Visit note: passive shoulder support exoskeleton for overhead fitters and window cleaners

The customer's crews drill ceilings and clean glass with long poles, and their shoulders tire first. They want a body-worn support on a hip belt, put on like a backpack, that carries part of each arm's load without a battery. We expect 500 a year.

What it has to do:
- Lift each upper arm with up to 7 kg (69 N) when the arm is about level. The wearer can turn the lift down by hand to 70 % or less.
- Follow the arm from 20° to 150° above hanging, raised sideways or forward.
- Do about 500 raises per arm in a shift.

Who it has to fit:
- Shoulder joints 530 to 650 mm above the belt's lower edge.
- Upper arms 95 to 110 mm across, held 160 to 200 mm from the shoulder joint.
- Builds that differ by 50 mm across the back. This may be set once per person, with a tool.

Limits:
- Mass 2.5 kg.
- With the arm supports raised, it goes into the crews' transport case, 470 x 950 mm inside.

Conditions:
- Water and detergent run down it, and drilling dust falls on it.
- Whatever wraps the arm must come off for washing.
- Fingers and clothing must stay out of moving parts.
- The wearer gets out alone and without tools. An empty arm support must not be able to fly up while this is done.
- Between jobs it hangs on a peg.

## Design

**What 7 kg at the arm means**

The lift of 69 N, taken 160 mm from the shoulder, needs 69 × 0.16 = 11 N m at a hinge beside the shoulder joint. The reaction runs down to the hips. I double it for jolts and the support's own weight, and design for 150 N on each side of the belt. The torque should peak with the arm level and fade as the arm hangs, or the wearer fights it all day.

**Two struts, with only cloth between them above the belt**

A rigid yoke across the back would hold the two sides apart neatly. But a 400 mm piece of 16 x 1.5 mm aluminium tube adds 74 g before it has the joints that let the shoulders move separately, and mass is the tightest limit. I stand two independent struts on the belt, and above it join them only by a back panel, straps and elastic wings.

Each strut ends in a 13 mm stainless ball in an acetal liner, with 30° of tilt each way. A plain hinge there would allow leaning or spinning, but not both, and a forward raise needs both. Two 2 mm pins over the ball keep it in its socket.

The ball cannot hold the hinge's moment. The wing and the trunk do that, with about 11 / 0.44 = 25 N at the wing's height, or 11 / 0.335 = 33 N with the strut at its shortest. As drawn, the wing is too long for it: its free part is 125 mm over a gap of about 60 mm. In a sideways raise the strut would tip out by 65 mm at that height, or about 8°, before the wing pulls.

**Where the spring goes**

A torsion spring at the shoulder is the shortest answer. Its torque grows with angle, though, so it would push hardest on a hanging arm. A tension spring pulling a crank gives the curve I want, because the crank runs toward dead centre as the arm comes down.

Spring and telescope could stand end to end. From the hinge to the underside of the spring's housing I need 428 mm, and 120 mm of adjustment makes 548 mm. The shortest wearer leaves 530 − 44 = 486 mm above the ball. So they stand side by side, 50 mm apart, in one housing with two channels.

**Spring, crank and adjuster**

The spring has 3.7 mm wire, 26.2 mm outside diameter and 33 coils, in a 28 mm bore. Its rate is 81,500 × 3.7⁴ / (8 × 22.5³ × 33) = 5.1 N/mm. At the strongest setting it is stretched 38 mm with the arm up. The crank is 32 mm long. Near 98° of elevation the stretch is 74 mm and the effective lever 29.2 mm: 74.3 × 5.1 × 0.0292 = 11.1 N m, against 11.0 needed. The highest pull is about 496 N, or 700 MPa of shear in the wire. It therefore needs shot-peening, which the model doesn't call for yet, and must be stretched for it, since its coils stand only 0.3 mm apart when free. Zinc flake coats it against the water. Plain end coils screw onto grooved plugs, so there are no hooks to break.

An M8 screw with a knob at the foot draws the spring's lower end through 30 mm. At the weakest of three marks the stretch near the peak is 44 mm, which gives 6.6 N m, or 60 %.

The link from slider to crank is a hooked 4 mm plate of 7075. The hook clears hub and bumper, so the crank can pass dead centre at about 16.5°. At 13° a lug meets a stop pin, and the spring itself holds the lever down with 0.85 N m.

**An empty lever**

That hold is too weak to trust with the cuff open. A lever let go from there gets the whole stroke: (193 + 496) / 2 × 0.0596 = 21 J. I answer this twice. An 8 mm cross bolt, pressed through the hood's cloth, locks the parked lever; it can enter its notch in no other position. If someone forgets it, a 95 Shore A polyurethane bumper takes the blow. Stopping 21 J in 10 mm takes a peak near 4 kN, so the fork's cheeks have braces that run down to the housing's screws.

**Fitting the wearer**

The rod is a 16 x 1.5 mm tube with eleven latch holes at 15 mm, so the hinge stands 475 to 625 mm above the ball. Pin and holes slant 24°, steeper than the pin's swing, so load draws the pin in. With 25 N at the wing, bending where the rod leaves the housing is about 5 N m, or 31 MPa at a latch hole.

The lever is a closed tube over a tang, because the arm lies in front of it and twists it. A sprung button gives four lengths, 160 to 214 mm. The transport case caps these two adjustments together: at their longest the whole stands about 943 mm high.

At the hips a 4 mm bracket of 5052 runs straight back for 64 mm and then outward as a bar. The neck keeps knob and housing clear of the belt. A slit clamp slides 30 mm along each bar. With 150 N about 50 mm to the side of the neck, the twist is 7.5 N m, or 80 MPa of shear against roughly 110 at yield. The brackets are screwed to an aluminium band inside the belt, so the sideways moments of the two struts meet there and not in the cloth.

**Making 500 a year**

The housing is a 6063 extrusion. Both channels and the screw ports come with the profile, and what remains is sawing, slots, marks and holes from three sides, and tapping. The marks show on both faces, so one housing serves left and right. Fork, rocker and pivot block are milled from 7075; of the metal pieces only the rocker is handed. Hinge, crank and cuff pins, ball stud and adjuster screw are turned stainless. Cuff shell, knob and socket liner are moulded. Thin cloth and webbing are laser-cut, foam and thick cloth are die-cut, and the rounded faces of sleeve and hood are stretched over blocks.

I buy bushes, spring pins, clips, buckles, ladder locks, ball plungers and hook-and-loop tape. There are no cables or hoses; a rigid link carries each spring's pull.

**Putting it together, and apart**

Belt, harness, sleeves and hoods are sewn while empty. The head (fork, rocker, lever, link, spring) is built on the bench with the spring slack and slid into the housing from above, after the rod. The bottom cap follows with the adjuster at its weakest mark, against only 41 N. The strut then goes rod first through the hood into its sleeve, the ball is seated and pinned, and knob and cuff go on last. For washing, a hook-and-loop patch opens and the cuff's cloth slips off its shell.

**Check against the brief**

- Lift of 69 N: narrowly missed at the shortest lever, where the sum gives 69 N, but friction and the weight of lever and cuff come off it. At 196 mm it is 11 / 0.196 = 56 N, and at 214 mm 52 N. Clearly missed for longer arms. A full 69 N at 214 mm needs a third more pull, and the wire is already at 700 MPa. The main spring and its housing must grow to give 69 × 0.2 = 13.8 N m plus those losses, and bumper and fork with them, since an empty lever's blow rises to at least 21 × 13.8 / 11 = 26 J; their sizes have to be worked out, and they add mass.
- Turned down to 70 %: met, 60 %. With the larger spring the weakest mark must come down to 0.7 × 11 / 13.8 = 56 %, or the shortest lever still lifts 75 % of the 69 N.
- Arm travel 20° to 150°: met, 13° to 167°. The lift fades to about 2 N m at 25°; that is the price of a quiet hanging arm.
- Forward raise: the joints allow it, but the elastic wing comes taut there. To be tested on people.
- Sideways raise: missed as drawn, since the slack wing lets the hinge tip away from the shoulder. The wing must be shorter, and pull up to 33 N, or 13.8 / 0.335 = 41 N with the larger spring, while the hinge still stands beside the joint. It must also stretch far enough for the forward raise, so its length and stretch have to be found on people too.
- 500 raises a shift: not shown. Each can swing the wire between 270 and 700 MPa, so the larger spring's fatigue life has to be worked out, and spring life tested.
- Shoulder height: met, about 519 to 668 mm.
- Cuff distance: met, 160 to 214 mm.
- Arm width: the lined cradle is about 110 mm wide and the strap takes up the rest. Comfort to be tested.
- Build across the back: met, 60 mm in all.
- Mass 2.5 kg: missed. Belt and harness 0.67, rods 0.16, housings with springs and covers 1.55, levers 0.23 and cuffs 0.26 make 2.87 kg. The larger springs, bumpers and forks, and the boots, guards and catches called for below, add more, and I know no cheap cure, so I ask the buyer: what mass would the crews still wear?
- Case 470 x 950 mm: met, with only about 7 mm to spare at the longest settings. With 580 mm from ball to hinge and the shortest lever it is about 410 x 845 mm, at the longest settings about 440 x 943 mm.
- Water and dust: socket and cap have drains, and most metal is anodised or stainless. The belt's band, main springs, ball plungers, clinch nuts and the links' bushes are not, so a wet test with the crews' detergent is due. Dust is still open: it falls into the ball's socket, which needs a boot, and wear of telescope and hinge in dust has to be tested.
- Washing: met; pad, cover and strap come off the shell together.
- Fingers and clothing: missed. Sleeve and hood cover the mechanism on its broad sides, but the hood's 16 mm opening for the lever can let a finger in, and with the arm low the crank's end comes out through it. A stiff guard must enclose the crank's whole sweep but leave both ends of the lock's bolt free to be pressed, and its slot for the lever must stay closed to fingers at every arm angle.
- Getting out alone: met, by two buckles and two cuff closures.
- No lever flying up: missed as asked. The lock prevents it, but only if the wearer sets it before opening the cuff. Nothing forces that order, and it is the weak spot I like least. Each hinge needs a catch that stops the rocker once it rises faster than an arm, like a seat belt's reel; its trip speed has to be tested.
- Peg: met, by a loop on the back panel.

The larger spring, housing, bumper and fork, the spring's shot-peening, the lower weakest mark, the shorter wing, the boot, the guard and the catch aren't in the model that follows. I won't release it without them, nor before the buyer has answered on mass.

design.py (build123d, millimetres) builds the pieces and their assembly, and ends with product, the parts list, where each made piece names the folder of its shop programs. Its other words: bodies: what moves as one, the first standing still; joins: how the copies of a body hold; joints: a tree, each at 0 in the pose drawn; stops: copies that meet at the end of a range; loops: pins that close a linkage; couples: gears, screws, belts and cables; followers: pushed along until they touch; springs: their two ends; order: each copy with the way it comes from, and how far; show: about six seconds of the product at work; stands: false if it is held, hung or bolted down; mounted: what a wall, door or bench holds; slings: cloth or cord fast to two bodies; bends: pressed aside as the other moves; carries: the load of its use; yearly: how many are made in a year; spec: the ratings, loads, sizes and flows of such a product; drives: what moves each axis; tools: tool points with their payload. Part 1 of 3:

FILE: design.py
"""Passive shoulder exoskeleton: two sprung arm supports that stand on a hip belt.

The wearer faces +y. Everything is laid out for the right side (+x) and mirrored by pair().
"""
import math

from build123d import *


UP = (Align.CENTER, Align.CENTER, Align.MIN)
DOWN = (Align.CENTER, Align.CENTER, Align.MAX)
CLOTH, CANVAS = 0.7, 1  # nylon cloth, and the heavy weave of belt, panel, hems and wings
WEBBING = 1.2
WEB_W, WEB_HEM = 25, 10  # harness webbing, and the hem at a free end
BINDING_T, BELT_LEG, CUFF_LEG, PANEL_LEG = 0.4, 9, 7, 4  # the tape that is folded over an edge, and how far it reaches onto each face

# Hip belt
BELT_H = 124
BELT_BACK = -118  # outer face at the spine
BELT_LEAN = 7  # its sides lean in toward the waist
BELT_PLAN = [(19, 35, 135), (42, 55, 80), (4, 30, 90), (22, 60, 80)]  # run, angle, radius: spine to front
BELT_END = 32
BELT_FOAM = 5
STIFFENER_T, STIFFENER_END = 2.5, 8  # an aluminium band round the back, which ends so many degrees into the bend at the hip
STIFFENER_SPINE, STIFFENER_HIP, STIFFENER_TIP = (33, 53), (12, 80), (26, 66)  # heights of its two edges

# Belt bracket and pivot block
HIP_X, TAB_Z = 187, 43
BRACKET_T, BRACKET_R = 4, 5
TAB_L, TAB_H, NECK_H = 44, 26, 20
NECK_L, NECK_ANGLE = 64, 125  # the neck holds the strut so far behind the belt that knob and housing clear it at every width, height and spin
TAB_SCREWS = (10, 29)
BAR_H, BAR_OVER = 16, 19
WIDTH_RANGE = (-23, 7)
CLINCH_HOLE, CLINCH_D, CLINCH_H, CLINCH_SHANK = 6.4, 8.7, 2, 0.9  # self-clinching nuts M5 in the stiffener
CUSHION_W, CUSHION_H, CUSHION_T = 36, 60, 4  # over the nuts
BLOCK_W, BLOCK_TOP, BLOCK_FOOT, BLOCK_BACK, BLOCK_R = 14, 12.5, -12.5, -5, 4
JAW_FRONT, SLIT_Z, SLIT_W, CLAMP_Y, CLAMP_SEAT, CLAMP_BORE = 11, 1, 3, 7, -8.5, 7.5  # slit clamp: 2 N m on its screw give 5 kN on the bar and 270 MPa in the jaws
JAW_CHAMFER = 3  # room for the rod at full tilt
WINDOW_PLAY = (0.2, 0.1)  # of the bar in the block, across and in height
SOCKET_W, SOCKET_RIM, SOCKET_Y, SOCKET_Z = 21, 4.8, 28, -1
SOCKET_CHAMFER = 3  # along its two lower edges
BALL_D, BALL_NECK, NECK_R, NECK_CONE = 13, 6, 1.5, 30  # ball as DIN 71803
LINER_D, LINER_DEEP, LINER_TOP, LINER_PLAY, DRAIN_D = 16, 8, 1.8, 0.24, 3
BALL_PIN, BALL_PIN_Y, BALL_PIN_Z = 2, 7, 2.8  # two spring pins across the socket, 12 apart over the 13 ball

# Strut: x outward, y forward, z along the rod from the centre of the ball
STRUT_LEAN, STRUT_SPIN = 2.5, 15
ROD_D, ROD_WALL, ROD_FOOT, ROD_TOP = 16, 1.5, 16, 300  # drawn tube, h9
SPIGOT_D, STUD_TOP, STUD_PIN_Z, STUD_BORE, STUD_FLOOR = 12.7, 30, 23, 10, 14
PLUG_D, PLUG_HEAD, PLUG_SPIGOT, PLUG_PIN_Z, PLUG_BORE = 19.6, 12, 20, 290, 8
LATCH_Z, LATCH_PITCH, LATCH_HOLE, HEIGHT_RANGE = 197, 15, 4.5, (-105, 45)  # 475 to 625 from ball to hinge
LATCH_SLANT = 24  # of pin and holes: steeper than the pin's arc (19.4), so that the arm's load draws the pin in
SPRING_X = -50
HOUSING_FOOT, HOUSING_TOP, HOUSING_WALL = 157, 515, 1.3
SPRING_BORE, ROD_BORE, HOUSING_KNEE = 28, 20, -14  # the two channels
PORT_X, PORT_Y, PORT_BOSS, PORT_TAP = -36.7, 10.7, 3.6, 14  # screw ports for M4
RIB_ANGLE, RIB_T = 130, 1.3
LEVEL_Z, LEVEL_PITCH, LEVELS = 210, 15, 3  # the lowest tick is the strongest level
TICK_X, TICK_L, TICK_W, TICK_DEEP = -38, 8, 1.5, 0.5
POINTER_D, POINTER_H, WINDOW_R = 7, 4, 6.5  # the pointer is the head of an M4 cap screw
WINDOWS = [(-30.5, 288, 33, 70), (-30.5, 367, 33, 70), (-22.5, 454, 17, 80)]  # x, z, width, height; for lightness, clear of the slider's track
CAP_T, PILOT_H, NOTCH_X, CAP_DRAIN_X, CAP_DRAIN = 5, 2, 10.7, -23, 16
CAP_NECK = 8.2  # the adjuster's hole above its bush, whose rim the circlip bears on
EAR_X, EAR_R, EAR_Z, EAR_T, EAR_FOOT = 15, 3.5, 175, 3.8, 15  # pivot of the release lever
RELEASE_W, RELEASE_SWING, RELEASE_SPRING_Z, RELEASE_SEAT, RELEASE_POCKET, RELEASE_EYE = 8, 11, 166, 17, 5.5, 3.2
KNOB_D, KNOB_H, KNOB_Z, KNOB_LOBES, KNOB_WALL, KNOB_HUB = 34, 13, 129, 10, 2.5, 16
COLLAR_D, COLLAR_T, SCREW_TIP, SCREW_STUB = 16, 3.5, 202, 14  # M8 adjuster
NUT_D, NUT_COLLAR, NUT_SHANK, NUT_FOOT, NUT_THREAD, NUT_BORE, NUT_CUP = 24, 8, 11.5, 163, 14, 8.5, 14
SPRING_WIRE, SPRING_D, SPRING_COILS = 3.7, 26.2, 33  # 5.1 N/mm
SPRING_PITCH, SPRING_STRETCH = 4, 38  # wound open, so that it has no initial tension; stretched so far at the third level, for 11 N m at the hinge
GROOVE_ROOT, GROOVE_CREST, GROOVE_FLOOR, GROOVE_ANGLE = 19, 21.6, 2.1, 60  # the spring's end coils screw into this groove, and grip its root
GROOVE_LEAD, GROOVE_L, GROOVE_RELIEF = 4.5, 12.5, 4.5
PLUG_CUP_DEEP = 11  # the upper plug is hollow like the nut, for lightness
SLIDER_D, SLIDER_BORE, SLIDER_BELOW, SLIDER_ABOVE = 27.6, 18.5, 8.5, 7

# Shoulder hinge and lever
HINGE_X, HINGE_Z = -1, 580
LEVER_LEAN, LEVER_OFFSET, SHOULDER_SWING = 13, 18, 154  # arm elevation from 167 down to 13 degrees; below 16 the crank is past centre, and the lever waits there to be locked
CRANK, CRANK_ANGLE, CRANK_BOSS = 32, 56, 10
ROCKER_T, HUB_R, TANG_W, TANG_END = 9.6, 14.2, 16.6, 155
LINK_T, LINK_SLOT, LINK_EYE, LINK_PIN, SLOT_FLOOR, SLOT_SLANT = 4, 4.4, 6.5, 6, 7.3, 11  # the link, and the slots that its eyes lie in
LINK_THROAT, LINK_BACK = [(-17.5, -26, 15), (-11.5, -70, 60)], [(-21, -73, 60), (-30.5, -23, 22)]  # x, z from the upper eye, radius
FORK_GAP, FORK_W, FORK_NOSE, FORK_BASE, FORK_HEEL = 11.8, 26, 11, 5, -42
FORK_CROWN, CROWN_W, CROWN_FOOT = 10, 20, 571  # round the hinge the cheeks are thinner
FORK_SPIGOT, FORK_PIN, FORK_PIN_X, FORK_PIN_Z, FORK_HOLLOW, FORK_HOLLOW_TOP = 18, 6, 3, 503, 15, 513
FORK_TOE = -31  # each cheek has a brace down to here, which leads the blow on the bumper into the housing's screw ports
BUMPER_L, BUMPER_W, BUMPER_T, BUMPER_R, BUMPER_SLANT, BUMPER_HOLE_AT, BUMPER_SHORE = 33, 22, 15, 3, 50, 7, 95
POCKET_X, POCKET_W, POCKET_R = (-14, 13), 18.5, 5  # in the fork, with room for the bumper to bulge
ANVIL_D, ANVIL_FACE, ANVIL_T, ANVIL_STEM, ANVIL_STEM_L = 17.5, 12, 4, 5, 8  # it spreads the blow of the crank over the bumper
STOP_D, STOP_AT, STOP_LUG = 5, 23, 24.5  # the lower stop's pin, and the rocker's lug that meets it, from the hinge
LOCK_AT, LOCK_ANGLE, LOCK_TRAVEL = 16.5, 190, 4  # the park lock, a cross bolt under the hood: from the hinge, and round it from the top
BOLT_D, BOLT_PLAY, BOLT_WAIST, BOLT_HEAD, BOLT_NOTCH = 8, 0.1, 4, 11, 8.3
DETENT_Y, DETENT_FLOOR, DETENT_DEEP = 9.5, 0.7, 0.65  # the bolt's two grooves for the ball plunger
LEVER_W, LEVER_T, LEVER_WALL, LEVER_R, LEVER_FOOT, LEVER_TIP = 20, 13, 1.5, 2, 28, 173
BUTTON_AT, SIZE_PITCH, SIZES, SIZE_HOLE = 89, 18, 4, 6
BUTTON_BORE, BUTTON_DEEP, BUTTON_PUSH, BUTTON_SEAT, BUTTON_RAMP = 7.5, 8.4, 3.2, 6.6, 1.2
KEEP_AT, KEEP_SLOT_W = 95.5, 5.2  # the pin across the lever that keeps it on its tang, and the tang's slot for it
PIN_D, PIN_BORE, CUFF_AT = 8, 5, 160

# Cuff: origin on its pivot, z toward the elbow
CUFF_SET, CUFF_SWING = -10, 20
SHELL_Y, SHELL_T, SHELL_H, SHELL_START, CRADLE_TOP = 7.5, 4.2, 52, -26, 42
CLEVIS_H, CLEVIS_WALL = 18, 5  # the shell reaches round the lever, and has a bush on each side of it
SHELL_RIB, SHELL_RIB_T, SHELL_RIB_KNEE = 72, 4, (31, -6, 12)  # a rib from the clevis to so many degrees round the first bend; its corner in x, y, radius
SHELL_LAND = 1.5  # straight on each side of the parting
CRADLE_FLAT, CRADLE_PLAN, CRADLE_END = 8, [(90, 29, 32), (70, 60, 8)], 7  # angle, inner radius, run: 110 wide when lined, for arms 92 to 115 across
CUFF_FOAM, CUFF_CORE, CUFF_RIM, CUFF_PUFF, CUFF_STRAP_W, CUFF_STRAP_Z = 5, 10, -8, 13, 50, 10
CUFF_PAD = [(-88, -44, 40), (30, -44, 14), (30, 42, 26), (-98, 72, 44)]  # x, z, radius
FLAP_Z, KEEPER_X, KEEPER_W = -78, -26, 20
GUSSET_FRONT, GUSSET_LAP, GUSSET_ENDS = 6, 6, (-43, -14, 6)  # it is sewn under the binding from x below to x above, and goes on to z at the outer side
PAD_TAPE_X, PAD_TAPE_W, PAD_TAPE_H, PAD_TAPE_T = -16, 16, 40, 0.8  # flat hook-and-loop tape between shell and pad

# Sleeve and hood, in the strut's frame: x, z, radius
SLEEVE = [(-71, 533, 3), (-69, 400, 200), (-69, 215, 100), (-67.5, 149, 8), (21, 149, 9), (22.5, 205, 40), (14.5, 240, 60), (13, 533, 3)]
SLEEVE_EDGE, SLEEVE_FOAM, SLEEVE_FOAM_X, SLEEVE_FOAM_TOP = 13, 6, (-60, -2), 512
WINDOW_X, WINDOW_Z, WINDOW_W, WINDOW_H = -31, 216, 40, 62
LABEL_X, LABEL_Z, LABEL_W, LABEL_H, LABEL_T = -26, 345, 48, 156, 1.5
HEM_Z, HEM_H, HOOD_GUSSET, HOOD_CROWN = 521, 8, 16, 22
HOOD = [(-83, 480, 0), (-85, 625, 30), (-38, 631, 60), (8, 612, 34), (17, 560, 80), (17, 480, 0)]
HOOD_OPEN_X = -24  # outboard of this the hood is open for the lever
HOOD_PATCH = [(-67, 530, 2), (-22, 530, 2), (-22, 604, 22), (-67, 604, 20)]

# Harness: x, z, radius
PANEL_Y, PANEL_T, PANEL_FOAM = -80, 2, 12
PANEL = [(69, 343, 22), (84, 450, 60), (76, 504, 14), (0, 498, 200)]
PANEL_BASE = [(73, 338, 26), (89, 440, 30), (90, 520, 6), (77, 550, 4), (50, 508, 50), (0, 506, 200)]
WING_ROOT = (83, 478, 88)  # x, z and width at the panel
WING_SLACK = [(12, -55, 10, 0), (32, 135, 14, 0)]  # its folds in front of the sleeve: 125 long, it comes taut with the arms raised forward
WING_LOW = [(3, -24, 392, 0), (3, -58, 402, 0), (5, -60, 432, 0), (5, -48, 447, 0)]  # number of the straight, then x, z and radius on the sleeve
WING_HIGH = [(3, -24, 480, 0), (3, -58, 520.5, 0), (5, -48, 520.5, 0)]
WING_PATCH = [(-48, 447, 2), (-24, 470, 20), (-24, 520.5, 0), (-48, 520.5, 0)]
BACK_STRAP_X, BACK_LOCK_Z, HANGER_L, HANGER_FOLD = 39, 266, 84, 16
LOCK_W, LOCK_PITCH, LOCK_BAR = 32, 11, 3
CHEST_Y, FRONT_LOCK_X, FRONT_LOCK_Z, CHEST_Z = 104, 136, 330, 410
CHEST_STRAP_L, CHEST_PULL_L, CHEST_DROOP, WAIST_REACH, WAIST_TAIL = 28, 125, 15, 72, 110
SHOULDER_W, SHOULDER_T, WAIST_W, LOOP_W = 45, 3, 38, 15

# How the straps lie: run, angle, radius and skew of each fold, then the last run
BACK_DRAPE = {"right": ([(4, -85, 4, 12), (28, 105, 31, 0), (53, -47, 22, -49), (12, 21, 28, -18)], 67),
              "left": ([(1, -82, 4, 25), (33, 100, 30, 7), (52, -48, 16, -11), (12, 30, 15, 28)], 28)}
BACK_STAY = [(6, 80, 4, -20), (19, -103, 24, -8), (42, 54, 12, 27)]  # the part behind the tail, down to the belt
BACK_SEAM_AT, BACK_SEAM_L = 17, 38  # degrees round the belt's first bend, and the length that is sewn in
SIDE_DRAPE = [(32, 40, 9, 47), (46, -62, 12, 38), (29, 79, 11, -43)]
SIDE_TAIL = {"right": ([(30, -48, 8, -43), (24, 84, 8, 38), (64, -35, 37, -27)], 133),
             "left": ([(47, -41, 8, -54), (33, 71, 8, 47), (24, -21, 8, -33)], 100)}
SHOULDER_START = (42, 470, 36)  # x, z, lean
SHOULDER_DRAPE = [(20, 28, 20, -38), (68, 92, 40, 40), (25, 72, 41, -9)]
LOOP_Y, LOOP_TOP = -11, 564
LOOP_DRAPE = [(1, 54, 10, 0), (10, 78, 4, -44)]
CUFF_TAIL, CUFF_TAIL_END = [(9, -150, 2, -26), (14, -76, 38, -34), (39, -46, 24, 18), (14, 87, 6, -34)], 128
CUFF_TAIL_W, TAPE_T, LOOP_TAPE_L = 25, 1.5, 110  # hook-and-loop tape

# Bought parts
M4, M5, M8 = (4, 3.3, 4.5), (5, 4.2, 5.5), (8, 6.8, 9)  # thread, core hole, clearance hole
SMALL_PIN, LARGE_PIN, DOWEL_FIT = 3, 4, 0.03  # spring pins and the latch pin; holes for dowels are reamed so much under
BUSH_8, BUSH_16, LINK_BUSH = (8, 10, 5.5, 15), (16, 18, 12, 24), 8  # bore, outside, length, flange; outside of the link's bushes
BUCKLE_25, BUCKLE_38 = (25, 31, 8, 49, 31, 3.5, 3.2), (38, 43.5, 8.5, 63, 41, 4, 4)  # strap, width, height, length, socket, slot, bar
CIRCLIP_GROOVE, CIRCLIP_SLOT, CIRCLIP_T = 7.6, 0.9, 0.8  # DIN 471 8 x 0.8
ECLIP_GROOVE, ECLIP_SLOT, ECLIP_T = 5, 0.75, 0.7  # DIN 6799 5
WAVE_D, WAVE_BORE, WAVE_T, WAVE_H, WAVE_INTO, SHIM_T = 14, 8.2, 0.15, 0.6, 0.15, 0.2  # the wave spring is 1.08 high when free; shims to DIN 988
PLUNGER_L, PLUNGER_BALL, PLUNGER_STROKE = 9, 2.5, 0.8  # ball plunger M4


def sin(degrees):
    return math.sin(math.radians(degrees))


def cos(degrees):
    return math.cos(math.radians(degrees))


def tan(degrees):
    return math.tan(math.radians(degrees))


# Sizes that follow from those above
HOUSING_R = SPRING_BORE / 2 + HOUSING_WALL
NOSE_R = ROD_BORE / 2 + HOUSING_WALL
CAP_FOOT = HOUSING_FOOT - CAP_T
COLLAR_FOOT = CAP_FOOT - 1 - COLLAR_T
KNOB_PIN_Z = COLLAR_FOOT - 3.5
LEVEL_TRAVEL = (LEVELS - 1) * LEVEL_PITCH
NUT_FLAT = HOUSING_R - POINTER_H
SPRING_FOOT = LEVEL_Z + NUT_COLLAR / 2 + GROOVE_RELIEF
SPRING_FREE = SPRING_COILS * SPRING_PITCH + 2 * GROOVE_L
SPRING_FITTED = SPRING_FREE + SPRING_STRETCH
SLIDER_Z = SPRING_FOOT + SPRING_FITTED + SLIDER_BELOW
CRANK_X, CRANK_Z = HINGE_X - CRANK * sin(CRANK_ANGLE), HINGE_Z - CRANK * cos(CRANK_ANGLE)
LINK_L = math.hypot(CRANK_X - SPRING_X, CRANK_Z - SLIDER_Z)
LINK_SLANT = math.degrees(math.atan2(CRANK_X - SPRING_X, CRANK_Z - SLIDER_Z))
FORK_X = HINGE_X - FORK_CROWN, FORK_NOSE
BRACE_TOP = HOUSING_TOP + FORK_BASE + (FORK_X[0] - FORK_TOE) / tan(BUMPER_SLANT)  # the brace's back lies parallel to the bumper's seat
SIZE_TRAVEL = (SIZES - 1) * SIZE_PITCH
LATCH_X = ROD_D / 2 - ROD_WALL / 2
LATCH_HOLES = [LATCH_Z + travel for travel in range(HEIGHT_RANGE[0], HEIGHT_RANGE[1] + 1, LATCH_PITCH)]
SHELL_IN = SHELL_Y + SHELL_T
CHEEK_Y = -SHELL_Y - WAVE_H - 2 * SHIM_T  # the inner face of the clevis behind the lever
BELT_T = CANVAS + BELT_FOAM + CLOTH
SLEEVE_PUFF, PANEL_PUFF = SLEEVE_FOAM + CLOTH, PANEL_FOAM + CANVAS
SLEEVE_Y = HOUSING_R + SLEEVE_PUFF
HOOD_PUFF = SLEEVE_Y + CLOTH - HOOD_GUSSET / 2


def turned_2d(x, z, angle):
    """The point x, z turned about y, so that +z leans toward +x."""
    return x * cos(angle) + z * sin(angle), z * cos(angle) - x * sin(angle)


STOP_XZ = turned_2d(0, STOP_AT, LEVER_LEAN + SHOULDER_SWING)  # from the hinge
LOCK_XZ = turned_2d(0, LOCK_AT, LOCK_ANGLE)
CRANK_XZ = turned_2d(0, -CRANK, CRANK_ANGLE - LEVER_LEAN)  # in the rocker
NOTCH_XZ = turned_2d(*LOCK_XZ, -LEVER_LEAN - SHOULDER_SWING)


# ---------------------------------------------------------------- ways of building


def outline(corners):
    """A face on XY through corners (x, y, radius)."""
    with BuildSketch(mode=Mode.PRIVATE) as sketch:
        with BuildLine():
            Polyline(*[c[:2] for c in corners], close=True)
        make_face()
        for x, y, radius in corners:
            if radius:
                fillet(sketch.vertices().sort_by_distance((x, y, 0))[0], radius)
    face = sketch.sketch.face()
    return face if face.normal_at().Z > 0 else -face


def both_sides(corners):
    """The corners of a right half, whose last lies on the middle line, and their mirror images."""
    return corners + [(-x, y, radius) for x, y, radius in corners[-2::-1]]


def plate(face, thick):
    with BuildPart() as part:
        extrude(face, amount=thick, dir=(0, 0, 1))
    return part.part


def lathe(profile):
    """A body of revolution about z through the points (radius, z)."""
    with BuildPart() as part:
        with BuildSketch(Plane.XZ):
            with BuildLine():
                Polyline(*profile, close=True)
            make_face()
        revolve(axis=Axis.Z)
    return part.part


def bore(at, way, d, depth):
    """Cuts a flat-bottomed hole into the part that is being built."""
    add(Solid.make_cylinder(d / 2, depth, Plane(at, z_dir=way)), mode=Mode.SUBTRACT)


def left(part):
    """The left-hand twin of a piece."""
    return mirror(part, about=Plane.XZ, mode=Mode.PRIVATE)


def puff(corners, depth, edges, inset=0, skirt=0):
    """A cushion on XY. edges: how far its rounding reaches in from the left, right, lower and upper rim."""
    rim = outline(corners)
    box, rings = rim.bounding_box(), []
    for angle in range(0, 91, 15):
        a, b, c, d = (inset + (edge - inset) * (1 - cos(angle)) for edge in edges)
        sx, sy = (box.size.X - a - b) / box.size.X, (box.size.Y - c - d) / box.size.Y
        squeeze = Matrix([[sx, 0, 0, box.min.X * (1 - sx) + a], [0, sy, 0, box.min.Y * (1 - sy) + c], [0, 0, 1, (depth - inset) * sin(angle)], [0, 0, 0, 1]])
        rings.append(rim.outer_wire().transform_geometry(squeeze))
    with BuildPart() as cushion:
        add(Solid.make_loft(rings))
        if skirt:
            extrude(Face(rings[0]), amount=skirt, dir=(0, 0, -1))
    return cushion.part


def cloth_over(cushion, thick=CLOTH):
    """The cloth that is stretched over cushion(inset, skirt)."""
    outside, inside = cushion(0, 0), cushion(thick, 2)
    with BuildPart() as cloth:
        add(outside)
        add(inside, mode=Mode.SUBTRACT)
    return cloth.part


class Strip:
    """Flat stock that runs straight and is folded round: webbing, cloth, foam or sheet metal.

    In the flat, x runs along it from the start and y across it. A positive fold turns toward "up".
    """

    def __init__(self, start, heading, up, width, thick):
        self.at, self.way = Vector(start), Vector(heading).normalized()
        self.up = (Vector(up) - self.way * self.way.dot(Vector(up))).normalized()
        self.width, self.thick, self.length = width, thick, 0
        self.flats, self.bends, self.rulings = [self.plane()], [], []
        self.blank = None

    def plane(self):
        """Where the flat's origin and axes lie for the straight that is being laid."""
        return Plane(self.at - self.way * self.length, self.way, self.up)

    def run(self, length):
        self.at, self.length = self.at + self.way * length, self.length + length
        return self

    def fold(self, angle, radius, skew=0):
        """Folds round an inner radius; skew turns the line of the fold away from square."""
        middle = radius + self.thick / 2
        axis = self.up.cross(self.way) * cos(skew) + self.way * sin(skew)
        centre, arc = self.at + self.up * math.copysign(middle, angle), middle * math.radians(abs(angle))
        self.bends.append((self.length + arc / cos(skew) / 2, angle, radius, skew))
        steps, rulings = 3 + int(abs(angle) / 15), [(self.length, skew, self.plane())]
        for _ in range(steps):
            turn = Axis((0, 0, 0), -axis), angle / steps
            self.at = centre + (self.at - centre).rotate(*turn) + axis * (arc * tan(skew) / steps)
            self.way, self.up = self.way.rotate(*turn), self.up.rotate(*turn)
            self.length += arc / cos(skew) / steps
            rulings.append((self.length, skew, self.plane()))
        self.rulings.append(rulings)
        self.flats.append(self.plane())
        return self

    def drape(self, folds):
        for run, *fold in folds:
            self.run(run).fold(*fold)
        return self

    def onto(self, point, up, radius):
        """Runs on, and folds into the plane through point whose normal is up."""
        up = Vector(up).normalized()
        axis, across = self.up.cross(up).normalized(), self.up.cross(self.way)
        axis *= math.copysign(1, axis.dot(across))
        skew = math.degrees(math.atan2(axis.dot(self.way), axis.dot(across)))
        angle = -math.copysign(self.up.get_angle(up), up.dot(self.way))
        corner = (Vector(point) - self.at).dot(up) / self.way.dot(up)
        return self.run(corner - (radius + self.thick / 2) * tan(abs(angle) / 2) / cos(skew)).fold(angle, radius, skew)

    def to(self, **coordinate):
        """Runs on until x, y or z has the given value."""
        (name, value), = coordinate.items()
        return self.run((value - getattr(self.at, name.upper())) / getattr(self.way, name.upper()))

    def eye(self, radius, tail):
        """Goes round a bar on the upper side, and lies back on itself to be sewn down."""
        point, up = self.at + self.up * self.thick, -self.up
        return self.fold(200, radius).onto(point, up, 4).run(tail)

    def back(self):
        """The same strip laid from its other end."""
        strip = Strip(self.at, -self.way, self.up, self.width, self.thick)
        for (_, *fold), rulings in zip(self.bends[::-1], self.rulings[::-1]):
            strip.run(self.length - rulings[-1][0] - strip.length).fold(*fold)
        return strip.run(self.length - strip.length)

    def cut_to(self, blank):
        self.blank = blank
        return self

    def level(self, low, high):
        """Corners of the blank whose edges come to lie at two heights."""
        rulings = [r for fold in self.rulings for r in fold]
        rulings = [(0, 0, self.flats[0]), *rulings, (self.length, rulings[-1][1], self.flats[-1])]
        edges = []
        for z in (low, high):
            across = [(z - (p.origin + p.x_dir * x).Z) / (p.y_dir + p.x_dir * tan(skew)).Z for x, skew, p in rulings]
            edges.append([(x + y * tan(skew), y, 0) for y, (x, skew, _) in zip(across, rulings)])
        return edges[0] + edges[1][::-1]

    def flat(self):
        half = self.width / 2
        return self.blank or outline([(0, -half, 0), (self.length, -half, 0), (self.length, half, 0), (0, half, 0)])

    def solid(self, blank=None, layer=None):
        """With another blank and a layer (two heights over the strip's middle), it gives what lies along the strip."""
        blank, (low, high), overrun = blank or self.flat(), layer or (-self.thick / 2, self.thick / 2), 200
        reach = max(abs(v.Y) for v in (blank.bounding_box().min, blank.bounding_box().max)) + 0.1

        def line(x, skew):
            return [Vector(x + y * tan(skew), y) for y in (-reach, reach)]

        def section(x, skew, plane):
            ends = sorted((v for e in blank.intersect(Edge.make_line(*line(x, skew))).edges() for v in (e @ 0, e @ 1)), key=lambda v: v.Y)
            return Wire.make_polygon([plane.from_local_coords(v + Vector(0, 0, z)) for v, z in ((ends[0], low), (ends[-1], low), (ends[-1], high), (ends[0], high))])

        starts = [(-overrun, self.rulings[0][0][1])] + [fold[-1][:2] for fold in self.rulings]
        ends = [fold[0][:2] for fold in self.rulings] + [(self.length + overrun, self.rulings[-1][0][1])]
        with BuildPart() as part:
            for plane, start, end, fold in zip(self.flats, starts, ends, [*self.rulings, None]):
                zone = Face(Wire.make_polygon(line(*start) + line(*end)[::-1]))
                for face in blank.intersect(zone).faces():
                    extrude(plane.offset(low) * face, amount=high - low, dir=plane.z_dir)
                if fold:
                    add(Solid.make_loft([section(*ruling) for ruling in fold]))
        return part.part


def band(corners, width, thick=CLOTH):
    """A strip with its width along y, whose middle follows corners (x, z, radius) from the first to the last."""
    points = [Vector(x, 0, z) for x, z, _ in corners]
    strip = Strip(points[0], points[1] - points[0], (points[1] - points[0]).cross(Vector(0, 1, 0)), width, thick)
    for corner, after, (_, _, radius) in zip(points[1:], points[2:], corners[1:]):
        angle = math.copysign(strip.way.get_angle(after - corner), strip.up.dot(after - corner))
        strip.run((corner - strip.at).length - radius * tan(abs(angle) / 2)).fold(angle, radius - thick / 2)
    return strip.run((points[-1] - strip.at).length)


def between(a, b, share):
    """An end of a band, on the line between two corners."""
    return a[0] + (b[0] - a[0]) * share, a[1] + (b[1] - a[1]) * share, 0


def holed(blank, strip, holes):
    """The blank less holes (number of the straight, place in the piece, sketch)."""
    for straight, point, shape in holes:
        spot = strip.flats[straight].to_local_coords(Vector(point))
        blank = (blank - Pos(spot.X, spot.Y) * shape).face()
    return blank


def whole(half):
    """A strip that is laid from the middle line outward, with its mirror image."""
    with BuildPart() as part:
        add(half.solid())
        mirror(about=Plane.YZ)
    return part.part


# ---------------------------------------------------------------- frames


def belt_layer(inset, thick, folds=len(BELT_PLAN), end=BELT_END):
    """The right half of a layer whose outer face lies inset under the belt's."""
    strip = Strip((0, BELT_BACK + inset + thick / 2, BELT_H / 2), (1, 0, 0), (0, 1, 0), BELT_H, thick)
    return strip.drape((run, angle, radius - inset - thick, BELT_LEAN) for run, angle, radius in BELT_PLAN[:folds]).run(end)


def belt_facet(number, z):
    """The outer face of a straight of the belt at height z: origin where it begins, x level, z outward."""
    x, skew, plane = belt_layer(0, CANVAS).rulings[number - 1][-1]
    start, ruling = plane.origin + plane.x_dir * x - plane.z_dir * (CANVAS / 2), plane.y_dir + plane.x_dir * tan(skew)
    return Plane(start + ruling * ((z - start.Z) / ruling.Z), plane.z_dir.cross(Vector(0, 0, 1)), -plane.z_dir)


def bracket_frame():
    """The tab's underside, turned on the belt so that the bar comes to lie along x."""
    facet, x = belt_facet(1, TAB_Z), Vector(1, 0, 0)
    return Plane(facet.origin - facet.x_dir * 2, x - facet.z_dir * facet.z_dir.dot(x), facet.z_dir)


def bracket_strip():
    frame = bracket_frame()
    strip = Strip((0, 0, BRACKET_T / 2), (1, 0, 0), (0, 0, 1), TAB_H, BRACKET_T)
    strip.run(TAB_L).fold(NECK_ANGLE, BRACKET_R).run(NECK_L).fold(frame.x_dir.get_angle(Vector(1, 0, 0)) - NECK_ANGLE, BRACKET_R)
    return strip.run(HIP_X + BAR_OVER - frame.from_local_coords(strip.at).X)


def pair(place, symmetric="y"):
    """A place on the right and its twin on the left, for a piece that is symmetric along that axis of its own."""
    plane = Plane(place)
    origin, x_dir, z_dir = (Vector(-v.X, v.Y, v.Z) for v in (plane.origin, plane.x_dir, plane.z_dir))
    return [place, Plane(origin, -x_dir if symmetric == "x" else x_dir, -z_dir if symmetric == "z" else z_dir).location]


def facing(x, y, z, way):
    """A place whose z points that way; its x stays along x where it can."""
    return Plane((x, y, z), (1, 0, 0) if way[1] or way[2] else (0, 0, -way[0]), way).location


def rear(y):
    """For a piece that is drawn in x, z and stands out backward from y."""
    return facing(0, y, 0, (0, -1, 0))


def front(y):
    return facing(0, y, 0, (0, 1, 0))


WORLD = Location()
BRACKET = bracket_frame().location
TAB_MIDDLE = BRACKET * Pos(sum(TAB_SCREWS) / 2, 0, 0)
BLOCK = Plane(bracket_frame().from_local_coords(bracket_strip().at) - Vector(BAR_OVER, 0, 0), (1, 0, 0), bracket_frame().y_dir).location
SOCKET = BLOCK * Pos(0, SOCKET_Y, SOCKET_Z)
STRUT = Pos(SOCKET.position) * Rot(0, -STRUT_LEAN, 0) * Rot(0, 0, STRUT_SPIN)
ADJUSTER = STRUT * Pos(SPRING_X, 0, 0)
HINGE = STRUT * Pos(HINGE_X, 0, HINGE_Z)
ROCKER = HINGE * Rot(0, LEVER_LEAN, 0)
LEVER = ROCKER * Pos(-LEVER_OFFSET, 0, 0)
CUFF = LEVER * Pos(0, 0, CUFF_AT) * Rot(0, CUFF_SET, 0)
CRANK_PIN = STRUT * Pos(CRANK_X, 0, CRANK_Z)
SEAT = CRANK_PIN * Rot(0, BUMPER_SLANT - 90, 0) * Pos(0, 0, -CRANK_BOSS - ANVIL_T - BUMPER_L)  # of the bumper: z points at the crank pin
PARK_LOCK = HINGE * Pos(LOCK_XZ[0], 0, LOCK_XZ[1])
LATCH_PIN = STRUT * Pos(LATCH_X, 0, LATCH_Z) * Rot(0, 90 - LATCH_SLANT, 0)


# ---------------------------------------------------------------- belt


def belt_blank(strip, edges, *holes):
    """holes: shapes round the middle of the bracket's tab, square to it."""
    middle, along = (strip.flats[1].to_local_coords(Plane(TAB_MIDDLE).from_local_coords((x, 0, 0))) for x in (0, 1))
    place = Pos(middle.X, middle.Y) * Rot(0, 0, math.degrees(math.atan2(along.Y - middle.Y, along.X - middle.X)))
    return strip.cut_to((outline(edges) - [place * hole for hole in holes]).face() if holes else outline(edges))


def belt_strip(inset, thick, holes=()):
    strip = belt_layer(inset, thick)
    return belt_blank(strip, strip.level(BINDING_T, BELT_H - BINDING_T), *holes)


def screw_holes(d):
    return [Pos(x - sum(TAB_SCREWS) / 2, 0) * Circle(d / 2, mode=Mode.PRIVATE) for x in TAB_SCREWS]


def belt_cover_strip():
    return belt_strip(0, CANVAS, holes=screw_holes(M5[2]))


def belt_stiffener_strip():
    """Low at the spine, so that it springs open; high at the hips, where it spreads the struts' load."""
    run, _, radius = BELT_PLAN[1]
    strip = belt_layer(CANVAS, STIFFENER_T, 1, run).fold(STIFFENER_END, radius - CANVAS - STIFFENER_T, BELT_LEAN).run(8)
    spine, hip, tip = (strip.level(*heights) for heights in (STIFFENER_SPINE, STIFFENER_HIP, STIFFENER_TIP))
    facet, end = len(strip.rulings[0]), len(hip) // 2 - 1  # the corners where the bracket's straight begins, and at the end
    corners = [(spine, 0, 0), (spine, 1, 0), (hip, facet, 0), (hip, facet + 1, 0), (tip, end, 6)]
    edges = [(*level[k][:2], radius) for level, k, radius in corners] + [(*level[-1 - k][:2], radius) for level, k, radius in corners[::-1]]
    return belt_blank(strip, edges, *screw_holes(CLINCH_HOLE))


def belt_foam_strip():
    pocket = RectangleRounded(TAB_SCREWS[1] - TAB_SCREWS[0] + CLINCH_D + 2, CLINCH_D + 2, 4, mode=Mode.PRIVATE)
    return belt_strip(CANVAS, BELT_FOAM, holes=[pocket])


def belt_lining_strip():
    return belt_strip(CANVAS + BELT_FOAM, CLOTH)


def make_belt_cover():
    return whole(belt_cover_strip())


def make_belt_stiffener():
    return whole(belt_stiffener_strip())


def make_belt_foam():
    return whole(belt_foam_strip())


def cushion_blank():
    return RectangleRounded(CUSHION_W, CUSHION_H, 3, mode=Mode.PRIVATE).face()


def make_hip_cushion():
    return plate(cushion_blank(), CUSHION_T)


def make_belt_lining():
    return whole(belt_lining_strip())


def belt_room(over, margin):
    """The right half of the belt as one solid: so much thicker on each face, and so much smaller all round its rim."""
    strip = belt_layer(-over, BELT_T + 2 * over, end=BELT_END - margin)
    with BuildPart() as room:
        add(strip.solid(outline(strip.level(-5, BELT_H + 5))))
        with Locations((0, 0, BELT_H / 2)):
            Box(600, 600, BELT_H - 2 * (margin + BINDING_T), mode=Mode.INTERSECT)
    return room.part


def make_belt_binding():
    """One tape goes round both edges and both ends. It shuts the foam in, and its seam ties the lining to the cover."""
    outside, layers, open_faces = belt_room(BINDING_T, -BINDING_T), belt_room(0, 0), belt_room(1, BELT_LEG)
    with BuildPart() as binding:
        add(outside)
        add([open_faces, layers], mode=Mode.SUBTRACT)
        mirror(about=Plane.YZ)
    return binding.part


def bracket_blank():
    strip = bracket_strip()
    neck, end = strip.rulings[0][-1][0], strip.length
    shoulder = end - BAR_OVER + WIDTH_RANGE[0] - BLOCK_W / 2  # the inner stop of the block
    edge = [(0, TAB_H / 2, 3), (neck + 1, TAB_H / 2, 0), (neck + TAB_H, NECK_H / 2, 0), (shoulder, NECK_H / 2, 0.5), (shoulder, BAR_H / 2, 0), (end, BAR_H / 2, 1)]
    blank = outline(edge + [(x, -y, radius) for x, y, radius in edge[::-1]])
    return strip.cut_to((blank - [Pos(x, 0) * Circle(M5[2] / 2) for x in TAB_SCREWS]).face())


STOP_PIN = BLOCK * facing(WIDTH_RANGE[1] + BLOCK_W / 2 + 1.5, -BRACKET_T / 2, 0, (0, -1, 0))


def make_belt_bracket():
    pin, strip = Plane(BRACKET.inverse() * STOP_PIN), bracket_blank()
    with BuildPart() as bracket:
        add(strip.solid())
        bore(pin.origin, -pin.z_dir, SMALL_PIN, BRACKET_T)
    return bracket.part


# ---------------------------------------------------------------- hip joint


def block_plan():
    """The pivot block from above."""
    w, s, near, far = BLOCK_W / 2, SOCKET_W / 2, SOCKET_Y - SOCKET_W / 2, SOCKET_Y + SOCKET_W / 2
    side = [(w, BLOCK_BACK, 2), (w, near - 3.5, 4), (s, near, 2), (s, far, 2)]
    return outline(side + [(-x, y, radius) for x, y, radius in side[::-1]])


BAR_WAY = BRACKET_T + WINDOW_PLAY[0], BAR_H + WINDOW_PLAY[1]  # broached, so that the bar's edges bear on flats


def block_side():
    """The pivot block along the bar, in y, z, before its steps are cut."""
    far = SOCKET_Y + SOCKET_W / 2
    return outline([(BLOCK_BACK, BLOCK_FOOT, BLOCK_R), (far, BLOCK_FOOT, 0), (far, BLOCK_TOP, 0), (BLOCK_BACK, BLOCK_TOP, BLOCK_R)])


def make_pivot_block():
    rim, socket = SOCKET_Z + SOCKET_RIM, SOCKET_Y - SOCKET_W / 2
    with BuildPart() as block:
        extrude(Pos(0, 0, BLOCK_FOOT) * block_plan(), amount=BLOCK_TOP - BLOCK_FOOT)
        extrude(Plane.YZ * block_side(), amount=SOCKET_W, both=True, mode=Mode.INTERSECT)
        with BuildSketch(Plane.YZ):
            Rectangle(*BAR_WAY)
            with Locations((0, SLIT_Z)):
                Rectangle(JAW_FRONT + 1, SLIT_W, align=(Align.MIN, Align.CENTER))
            with Locations((JAW_FRONT, rim)):  # the step down to the socket
                Rectangle(40, 20, align=Align.MIN)
            with Locations((JAW_FRONT, SLIT_Z - SLIT_W / 2)):  # frees the upper jaw
                Rectangle(socket - JAW_FRONT, 20, align=Align.MIN)
        extrude(amount=SOCKET_W, both=True, mode=Mode.SUBTRACT)
        chamfer(block.edges().group_by(Axis.Z)[-1].sort_by(Axis.Y)[-1], JAW_CHAMFER)
        with BuildSketch(Plane.XZ.offset(-SOCKET_Y)):
            with Locations((-SOCKET_W / 2, BLOCK_FOOT), (SOCKET_W / 2, BLOCK_FOOT)):
                RegularPolygon(SOCKET_CHAMFER, 4)
        extrude(amount=SOCKET_W, both=True, mode=Mode.SUBTRACT)
        bore((0, SOCKET_Y, rim), (0, 0, -1), LINER_D, SOCKET_RIM + LINER_DEEP)
        add(Pos(0, SOCKET_Y, rim) * lathe([(0, 0), (LINER_D / 2 + 0.3, 0), (LINER_D / 2, -0.3), (0, -0.3)]), mode=Mode.SUBTRACT)
        bore((0, SOCKET_Y, BLOCK_FOOT), (0, 0, 1), DRAIN_D, SOCKET_Z - BLOCK_FOOT)
        bore((0, CLAMP_Y, BLOCK_FOOT), (0, 0, 1), CLAMP_BORE, CLAMP_SEAT - BLOCK_FOOT)
        bore((0, CLAMP_Y, BLOCK_FOOT), (0, 0, 1), M4[2], SLIT_Z - BLOCK_FOOT)
        bore((0, CLAMP_Y, SLIT_Z), (0, 0, 1), M4[0], BLOCK_TOP)
        for y in (-BALL_PIN_Y, BALL_PIN_Y):
            bore((SOCKET_W / 2, SOCKET_Y + y, SOCKET_Z + BALL_PIN_Z), (-1, 0, 0), BALL_PIN, SOCKET_W)
    return block.part


def make_socket_liner():
    """It slips into the block, and the ball's two pins keep it there."""
    lift, seat, outer = LINER_PLAY / 2, (BALL_D + LINER_PLAY) / 2, LINER_D / 2 - 0.06
    with BuildPart() as liner:
        add(lathe([(DRAIN_D / 2, -LINER_DEEP), (outer - 2.5, -LINER_DEEP), (outer - 0.045, 2.5 - LINER_DEEP), (outer, LINER_TOP - 3), (outer, LINER_TOP),
                   (seat + 0.3, LINER_TOP), (seat, lift), (DRAIN_D / 2, lift)]))
        with Locations((0, 0, lift)):
            Sphere(seat, mode=Mode.SUBTRACT)
    return liner.part


def stud_neck():
    """Centre of the neck's radius, and where it meets the ball and the cone; each radius, z."""
    r = BALL_NECK / 2 + NECK_R
    z = math.sqrt((BALL_D / 2 + NECK_R) ** 2 - r**2)
    share = BALL_D / (BALL_D + 2 * NECK_R)
    return (r, z), (r * share, z * share), (r - NECK_R * cos(NECK_CONE), z + NECK_R * sin(NECK_CONE))


def make_ball_stud():
    _, ball, cone = stud_neck()
    r, s = ROD_D / 2, SPIGOT_D / 2
    with BuildPart() as stud:
        with BuildSketch(Plane.XZ):
            with BuildLine():
                ThreePointArc((0, -BALL_D / 2), (BALL_D / 2, 0), ball)
                RadiusArc(ball, cone, NECK_R)
                Polyline(cone, (r, cone[1] + (r - cone[0]) / tan(NECK_CONE)), (r, ROD_FOOT), (s, ROD_FOOT), (s, STUD_TOP - 0.6), (s - 0.6, STUD_TOP), (STUD_BORE / 2, STUD_TOP),
                         (STUD_BORE / 2, STUD_FLOOR), (0, STUD_FLOOR - STUD_BORE / 2 / tan(70)), (0, -BALL_D / 2))
            make_face()
        revolve(axis=Axis.Z)
        bore((-r, 0, STUD_PIN_Z), (1, 0, 0), SMALL_PIN, ROD_D)
    return stud.part


# ---------------------------------------------------------------- telescope


def latch_hole(z):
    """Mouth, direction, diameter and depth of a hole that crosses the middle of the wall at z."""
    way = Vector(-cos(LATCH_SLANT), 0, -sin(LATCH_SLANT))
    return Vector(LATCH_X, 0, z) - way * 2, way, LATCH_HOLE, 5


def make_rod():
    with BuildPart() as rod:
        with BuildSketch(Plane.XY.offset(ROD_FOOT)):
            Circle(ROD_D / 2)
            Circle(ROD_D / 2 - ROD_WALL, mode=Mode.SUBTRACT)
        extrude(amount=ROD_TOP - ROD_FOOT)
        for z in LATCH_HOLES:
            bore(*latch_hole(z))
        bore((-ROD_D, 0, STUD_PIN_Z), (1, 0, 0), SMALL_PIN, 2 * ROD_D)
        bore((-ROD_D, 0, PLUG_PIN_Z), (1, 0, 0), LARGE_PIN, 2 * ROD_D)
    return rod.part


def plug_profile():
    s, r, b = SPIGOT_D / 2, PLUG_D / 2, PLUG_BORE / 2
    return [(b, -PLUG_SPIGOT), (s - 0.8, -PLUG_SPIGOT), (s, 0.8 - PLUG_SPIGOT), (s, 0), (r, 0), (r, PLUG_HEAD - 1), (r - 1, PLUG_HEAD), (b, PLUG_HEAD)]


def make_rod_guide():
    with BuildPart() as guide:
        add(lathe(plug_profile()))
        bore((-ROD_D, 0, PLUG_PIN_Z - ROD_TOP), (1, 0, 0), LARGE_PIN, 2 * ROD_D)
    return guide.part


def housing_hull(inset=0):
    """The housing's outside, round both channels."""
    big, small = HOUSING_R - inset, NOSE_R - inset
    turn = math.degrees(math.acos((big - small) / -HOUSING_KNEE))
    knee, nose = (HOUSING_KNEE + big * cos(turn), big * sin(turn)), (small * cos(turn), small * sin(turn))
    with BuildSketch() as hull:
        with BuildLine():
            RadiusArc((SPRING_X - big, 0), (SPRING_X, big), big)
            Line((SPRING_X, big), (HOUSING_KNEE, big))
            RadiusArc((HOUSING_KNEE, big), knee, big)
            Line(knee, nose)
            RadiusArc(nose, (small, 0), small)
            mirror(about=Plane.XZ)
        make_face()
    return hull.sketch


def housing_section():
    with BuildSketch() as ribs:
        with Locations((PORT_X, PORT_Y)):
            Circle(PORT_BOSS)
            Rectangle(PORT_BOSS * 1.6, HOUSING_R, align=(Align.CENTER, Align.MIN))
        with Locations(Rot(0, 0, RIB_ANGLE)):  # guides the head of the rod
            Rectangle(2 * HOUSING_R, RIB_T, align=(Align.MIN, Align.CENTER))
        mirror(about=Plane.XZ)
        add(housing_hull(), mode=Mode.INTERSECT)
        Circle(ROD_BORE / 2, mode=Mode.SUBTRACT)
        with Locations((SPRING_X, 0)):
            Circle(SPRING_BORE / 2, mode=Mode.SUBTRACT)
    with BuildSketch() as section:
        add(housing_hull())
        add(housing_hull(HOUSING_WALL), mode=Mode.SUBTRACT)
        add(ribs.sketch)
        with Locations((PORT_X, PORT_Y), (PORT_X, -PORT_Y)):
            Circle(M4[1] / 2, mode=Mode.SUBTRACT)
            Rectangle(2 * PORT_BOSS, 1.6, align=(Align.MIN, Align.CENTER), mode=Mode.SUBTRACT)
    return section.sketch


POINTER_SLOT = (LEVEL_Z + LEVEL_TRAVEL / 2, LEVEL_TRAVEL + POINTER_D + 0.2, POINTER_D + 0.2)  # middle, length, width
HEIGHT_SLOT = (PLUG_PIN_Z - sum(HEIGHT_RANGE) / 2, HEIGHT_RANGE[1] - HEIGHT_RANGE[0] + 4.4, 4.4)
LATCH_WAY, LATCH_WAY_Z = 7, LATCH_Z + 1

def make_housing():
    with BuildPart() as housing:
        extrude(Pos(0, 0, HOUSING_FOOT) * housing_section(), amount=HOUSING_TOP - HOUSING_FOOT, dir=(0, 0, 1))
        with BuildSketch(Plane.XZ):  # the pointer shows on both faces, so that one housing serves both sides
            with Locations((SPRING_X, POINTER_SLOT[0])):
                SlotOverall(*POINTER_SLOT[1:], rotation=90)
            for x, z, wide, high in WINDOWS:
                with Locations((x, z)):
                    RectangleRounded(wide, high, WINDOW_R)
        extrude(amount=HOUSING_R, both=True, mode=Mode.SUBTRACT)
        bore((FORK_PIN_X, -HOUSING_R, FORK_PIN_Z), (0, 1, 0), FORK_PIN, 2 * HOUSING_R)
        for y in (-HOUSING_R, HOUSING_R):
            with BuildSketch(Plane.XZ.offset(y)):
                with Locations(*[(TICK_X, LEVEL_Z + k * LEVEL_PITCH) for k in range(LEVELS)]):
                    SlotOverall(TICK_L, TICK_W)
            extrude(amount=TICK_DEEP, both=True, mode=Mode.SUBTRACT)
        with BuildSketch(Plane.YZ):
            with Locations((0, HEIGHT_SLOT[0])):
                SlotOverall(*HEIGHT_SLOT[1:], rotation=90)
            with Locations((0, LATCH_WAY_Z)):
                Circle(LATCH_WAY / 2)
        extrude(amount=NOSE_R, mode=Mode.SUBTRACT)
        for y in (-PORT_Y, PORT_Y):
            bore((PORT_X, y, HOUSING_FOOT), (0, 0, 1), M4[0], PORT_TAP)
            bore((PORT_X, y, HOUSING_TOP), (0, 0, -1), M4[0], PORT_TAP)
    return housing.part


EAR_IN, EAR_OUT = RELEASE_W / 2 + 0.2, RELEASE_W / 2 + 0.2 + EAR_T


def cap_plan():
    """The bottom cap from below, with its two ears."""
    with BuildSketch() as plan:
        add(housing_hull())
        Rectangle(EAR_X + EAR_R, 2 * EAR_OUT, align=(Align.MIN, Align.CENTER))
        fillet([plan.vertices().sort_by_distance((EAR_OUT, y, 0))[0] for y in (-EAR_OUT, EAR_OUT)], 6)
        with Locations((NOTCH_X + 6, 0)):
            RectangleRounded(12, 2 * EAR_IN, 2.6, mode=Mode.SUBTRACT)
    return plan.sketch


def ear_profile():
    """An ear in x, z. It leans out, so that a thumb reaches the lever between the two."""
    x0, x1 = EAR_X - EAR_R, EAR_X + EAR_R
    return outline([(x0, CAP_FOOT, 0), (EAR_FOOT, CAP_FOOT, 0), (x1, EAR_Z - EAR_R, 10), (x1, EAR_Z + EAR_R, 3), (x0, EAR_Z + EAR_R, 3)])


CAP_SEATS = [(SPRING_X, BUSH_8[1], CAP_T), (0, BUSH_16[1], CAP_T + PILOT_H)]  # x, diameter and depth, for the bushes


def cap_pilots():
    """They centre the cap in the housing's two channels."""
    with BuildSketch() as pilots:
        Circle(ROD_BORE / 2 - 0.15)
        with Locations((2, 0)):
            Rectangle(ROD_BORE, ROD_BORE, align=(Align.MIN, Align.CENTER), mode=Mode.SUBTRACT)
        with Locations((SPRING_X, 0)):
            Circle(SPRING_BORE / 2 - 0.15)
    return pilots.sketch


def make_bottom_cap():
    with BuildPart() as cap:
        extrude(Pos(0, 0, CAP_FOOT) * cap_plan(), amount=EAR_Z + EAR_R - CAP_FOOT, dir=(0, 0, 1))
        with BuildSketch(Plane.XZ):
            add(ear_profile())
            with Locations((EAR_X - EAR_R, CAP_FOOT)):
                Rectangle(100, CAP_T, align=(Align.MAX, Align.MIN))
        extrude(amount=HOUSING_R + 1, both=True, mode=Mode.INTERSECT)
        with Locations((EAR_X, 0, HOUSING_FOOT)):
            Box(2 * EAR_R, 2 * EAR_IN, 2 * (EAR_Z - HOUSING_FOOT), align=UP, mode=Mode.SUBTRACT)
        extrude(Pos(0, 0, HOUSING_FOOT) * cap_pilots(), amount=PILOT_H, dir=(0, 0, 1))
        bore((SPRING_X, 0, CAP_FOOT), (0, 0, 1), CAP_NECK, CAP_T + PILOT_H)
        for x, seat, depth in CAP_SEATS:
            bore((x, 0, CAP_FOOT), (0, 0, 1), seat, depth)
            add(Pos(x, 0, CAP_FOOT) * lathe([(0, 0), (seat / 2 + 0.3, 0), (seat / 2, 0.3), (0, 0.3)]), mode=Mode.SUBTRACT)
        for y in (-PORT_Y, PORT_Y):
            bore((PORT_X, y, CAP_FOOT), (0, 0, 1), M4[2], CAP_T)
        bore((CAP_DRAIN_X, 0, CAP_FOOT), (0, 0, 1), CAP_DRAIN, CAP_T)
        bore((EAR_X, -EAR_OUT, EAR_Z), (0, 1, 0), SMALL_PIN, 2 * EAR_OUT)
    return cap.part


LATCH_PIN_L, LATCH_PIN_IN = 12, 2.6  # how far its tip lies behind the middle of the rod's wall; its other end is flush with the lever


def release_profile():
    """The release lever in x, z: thumb pad below the pivot, latch pin above it."""
    back, pad = NOSE_R + 0.1, EAR_X + EAR_R
    head = [(LATCH_X + x, LATCH_Z + z) for x, z in (turned_2d(LATCH_PIN_L - LATCH_PIN_IN, z, -LATCH_SLANT) for z in (-3.5, 4))]
    return outline([(pad - 1.9, CAP_FOOT + 1, 1), (pad + 1, CAP_FOOT + 1, 1), (pad, EAR_Z + 3, 10), (*head[0], 4), (*head[1], 1), (back, head[1][1], 1),
                    (back, LATCH_Z - 6, 10), (back + 0.7, EAR_Z - 2, 5)])


def make_release_lever():
    pin = Plane(STRUT.inverse() * LATCH_PIN)
    with BuildPart() as lever:
        extrude(Plane.XZ * release_profile(), amount=RELEASE_W / 2, both=True)
        bore((EAR_X, -RELEASE_W, EAR_Z), (0, 1, 0), RELEASE_EYE, 2 * RELEASE_W)
        bore(pin.origin, pin.z_dir, LARGE_PIN - DOWEL_FIT, 2 * LATCH_PIN_L)
        bore((RELEASE_SEAT, 0, RELEASE_SPRING_Z), (-1, 0, 0), RELEASE_POCKET, 10)
    return lever.part


def coil(outer, wire, length):
    with BuildPart() as spring:
        Cylinder(outer / 2, length, align=UP)
        Cylinder(outer / 2 - wire, length, align=UP, mode=Mode.SUBTRACT)
    return spring.part


RELEASE_COIL = (5, 0.6, RELEASE_SEAT - NOSE_R)  # outside, wire, fitted length
BUTTON_COIL = (4, 0.4, BUTTON_SEAT + BUTTON_DEEP - ROCKER_T / 2 - 2)
RELEASE_FREE, BUTTON_FREE = (7, 3), (11.5, 7)  # free length, active coils


def make_release_spring():
    return coil(*RELEASE_COIL)


# ---------------------------------------------------------------- spring and adjuster


def screw_profile():
    foot, collar, groove = COLLAR_FOOT - SCREW_STUB, COLLAR_FOOT + COLLAR_T, HOUSING_FOOT + PILOT_H + 0.1
    r, c, g = PIN_D / 2 - 0.02, COLLAR_D / 2, CIRCLIP_GROOVE / 2
    return [(0, foot), (r - 0.5, foot), (r, foot + 0.5), (r, COLLAR_FOOT), (c, COLLAR_FOOT), (c, collar), (r, collar), (r, groove), (g, groove),
            (g, groove + CIRCLIP_SLOT), (4, groove + CIRCLIP_SLOT), (4, SCREW_TIP - 1), (3, SCREW_TIP), (0, SCREW_TIP)]


def make_adjuster_screw():
    with BuildPart() as screw:
        add(lathe(screw_profile()))
        bore((-PIN_D, 0, KNOB_PIN_Z), (1, 0, 0), SMALL_PIN, 2 * PIN_D)
    return screw.part


def grooved(profile, foot):
    """A turned stub with the right-hand groove for the spring's end coils, from foot upward."""
    root, rim = GROOVE_ROOT / 2, GROOVE_CREST / 2 + 0.3
    floor, mouth = GROOVE_FLOOR / 2, GROOVE_FLOOR / 2 + (rim - root) * tan(GROOVE_ANGLE / 2)
    section = Face(Wire.make_polygon([(root, 0, -floor), (rim, 0, -mouth), (rim, 0, mouth), (root, 0, floor)]))
    turn = Solid.sweep(section, Edge.make_helix(GROOVE_LEAD, GROOVE_LEAD, root), is_frenet=True)
    with BuildPart() as stub:
        add(lathe(profile))
        for k in range(-1, math.ceil(GROOVE_L / GROOVE_LEAD) + 1):
            add(Pos(0, 0, foot + k * GROOVE_LEAD) * turn, mode=Mode.SUBTRACT)
    return stub.part


NUT_TOP, COLLAR_Z = SPRING_FOOT + GROOVE_L, (LEVEL_Z - NUT_COLLAR / 2, LEVEL_Z + NUT_COLLAR / 2)
GROOVE_NECK = GROOVE_ROOT - 0.5


def nut_shank():
    """From the foot up to the top of the collar."""
    r, s = NUT_D / 2, NUT_SHANK / 2
    return [(s - 0.5, NUT_FOOT), (s, NUT_FOOT + 0.5), (s, COLLAR_Z[0]), (r, COLLAR_Z[0]), (r, COLLAR_Z[1])]


def nut_plug():
    """From the collar up: the relief, and the stub for the spring."""
    neck, crest = GROOVE_NECK / 2, GROOVE_CREST / 2
    return [(neck, COLLAR_Z[1]), (neck, SPRING_FOOT), (crest, SPRING_FOOT), (crest, NUT_TOP - 1), (crest - 1, NUT_TOP)]


def make_adjuster_nut():
    """It is the spring's lower plug too. The heads of the two screws in its collar run in the housing's slots, and keep it from turning."""
    thread_end, hollow = NUT_FOOT + NUT_THREAD, NUT_BORE / 2
    plug = grooved([(hollow, COLLAR_Z[1]), *nut_plug(), (hollow, NUT_TOP)], SPRING_FOOT)
    with BuildPart() as nut:
        add(lathe([(4, NUT_FOOT), *nut_shank(), (hollow, COLLAR_Z[1]), (hollow, thread_end + 0.1), (4, thread_end)]))  # M8
        with Locations((0, 0, NUT_FOOT)):
            Box(2 * NUT_D, 2 * NUT_FLAT, NUT_TOP - NUT_FOOT, align=UP, mode=Mode.INTERSECT)
        bore((0, -NUT_D, LEVEL_Z), (0, 1, 0), M4[0], 2 * NUT_D)
        add(plug)
        bore((0, 0, COLLAR_Z[1] + 1), (0, 0, 1), NUT_CUP, NUT_TOP)
    return nut.part


KNOB_TOP = COLLAR_FOOT - KNOB_Z


def knob_moulding():
    with BuildPart() as knob:
        for z, shrink in ((0, 0.25), (KNOB_H, 0)):
            with BuildSketch(Plane.XY.offset(z)) as rim:
                Circle(KNOB_D / 2 - shrink)
                with PolarLocations(KNOB_D / 2 + 1.5 - shrink, KNOB_LOBES):
                    Circle(3, mode=Mode.SUBTRACT)
                fillet(rim.vertices(), 1)
        loft()
        room, hub = KNOB_D / 2 - 1 - KNOB_WALL, KNOB_HUB / 2
        revolve(Plane.XZ * outline([(hub + 0.3, KNOB_WALL, 1), (room - 0.3, KNOB_WALL, 1), (room, KNOB_H, 0), (hub + 0.1, KNOB_H, 0)]), Axis.Z, mode=Mode.SUBTRACT)
        with Locations((0, 0, KNOB_H)):
            Cone(hub + 0.1, hub, KNOB_TOP - KNOB_H, align=UP)
        revolve(Plane.XZ * outline([(0, KNOB_WALL, 0), (PIN_D / 2, KNOB_WALL, 1), (PIN_D / 2 + 0.15, KNOB_TOP, 0), (0, KNOB_TOP, 0)]), Axis.Z, mode=Mode.SUBTRACT)
    return knob.part


def make_knob():
    with BuildPart() as knob:
        add(knob_moulding())
        bore((-KNOB_HUB, 0, KNOB_PIN_Z - KNOB_Z), (1, 0, 0), SMALL_PIN, 2 * KNOB_HUB)
    return knob.part


def make_main_spring():
    """It has no hooks: each end is screwed nearly three turns onto a plug. Its coils stand 0.3 apart when it is free, so its pull is rate times stretch:
    193 to 496 N at the third level, at 270 to 700 MPa."""
    return coil(SPRING_D, SPRING_WIRE, SPRING_FITTED)


SPRING_PLUG_FOOT = -SLIDER_BELOW - GROOVE_L


def spring_plug_profile():
    """From the head, which lies in the slider, down to the grooved end."""
    head, crest = SLIDER_BORE / 2 - 0.05, GROOVE_CREST / 2
    return [(0, SLIDER_ABOVE), (head - 0.5, SLIDER_ABOVE), (head, SLIDER_ABOVE - 0.5), (head, -SLIDER_BELOW), (crest, -SLIDER_BELOW), (crest, SPRING_PLUG_FOOT + 1),
            (crest - 1, SPRING_PLUG_FOOT), (0, SPRING_PLUG_FOOT)]


def make_spring_plug():
    with BuildPart() as plug:
        add(grooved(spring_plug_profile(), SPRING_PLUG_FOOT))
        with Locations((0, 0, -SLOT_FLOOR)):
            Box(SLIDER_D, LINK_SLOT, 20, align=UP, mode=Mode.SUBTRACT)
        bore((0, -SLIDER_D, 0), (0, 1, 0), LINK_PIN - DOWEL_FIT, 2 * SLIDER_D)
        bore((0, 0, SPRING_PLUG_FOOT), (0, 0, 1), NUT_CUP, PLUG_CUP_DEEP)
    return plug.part
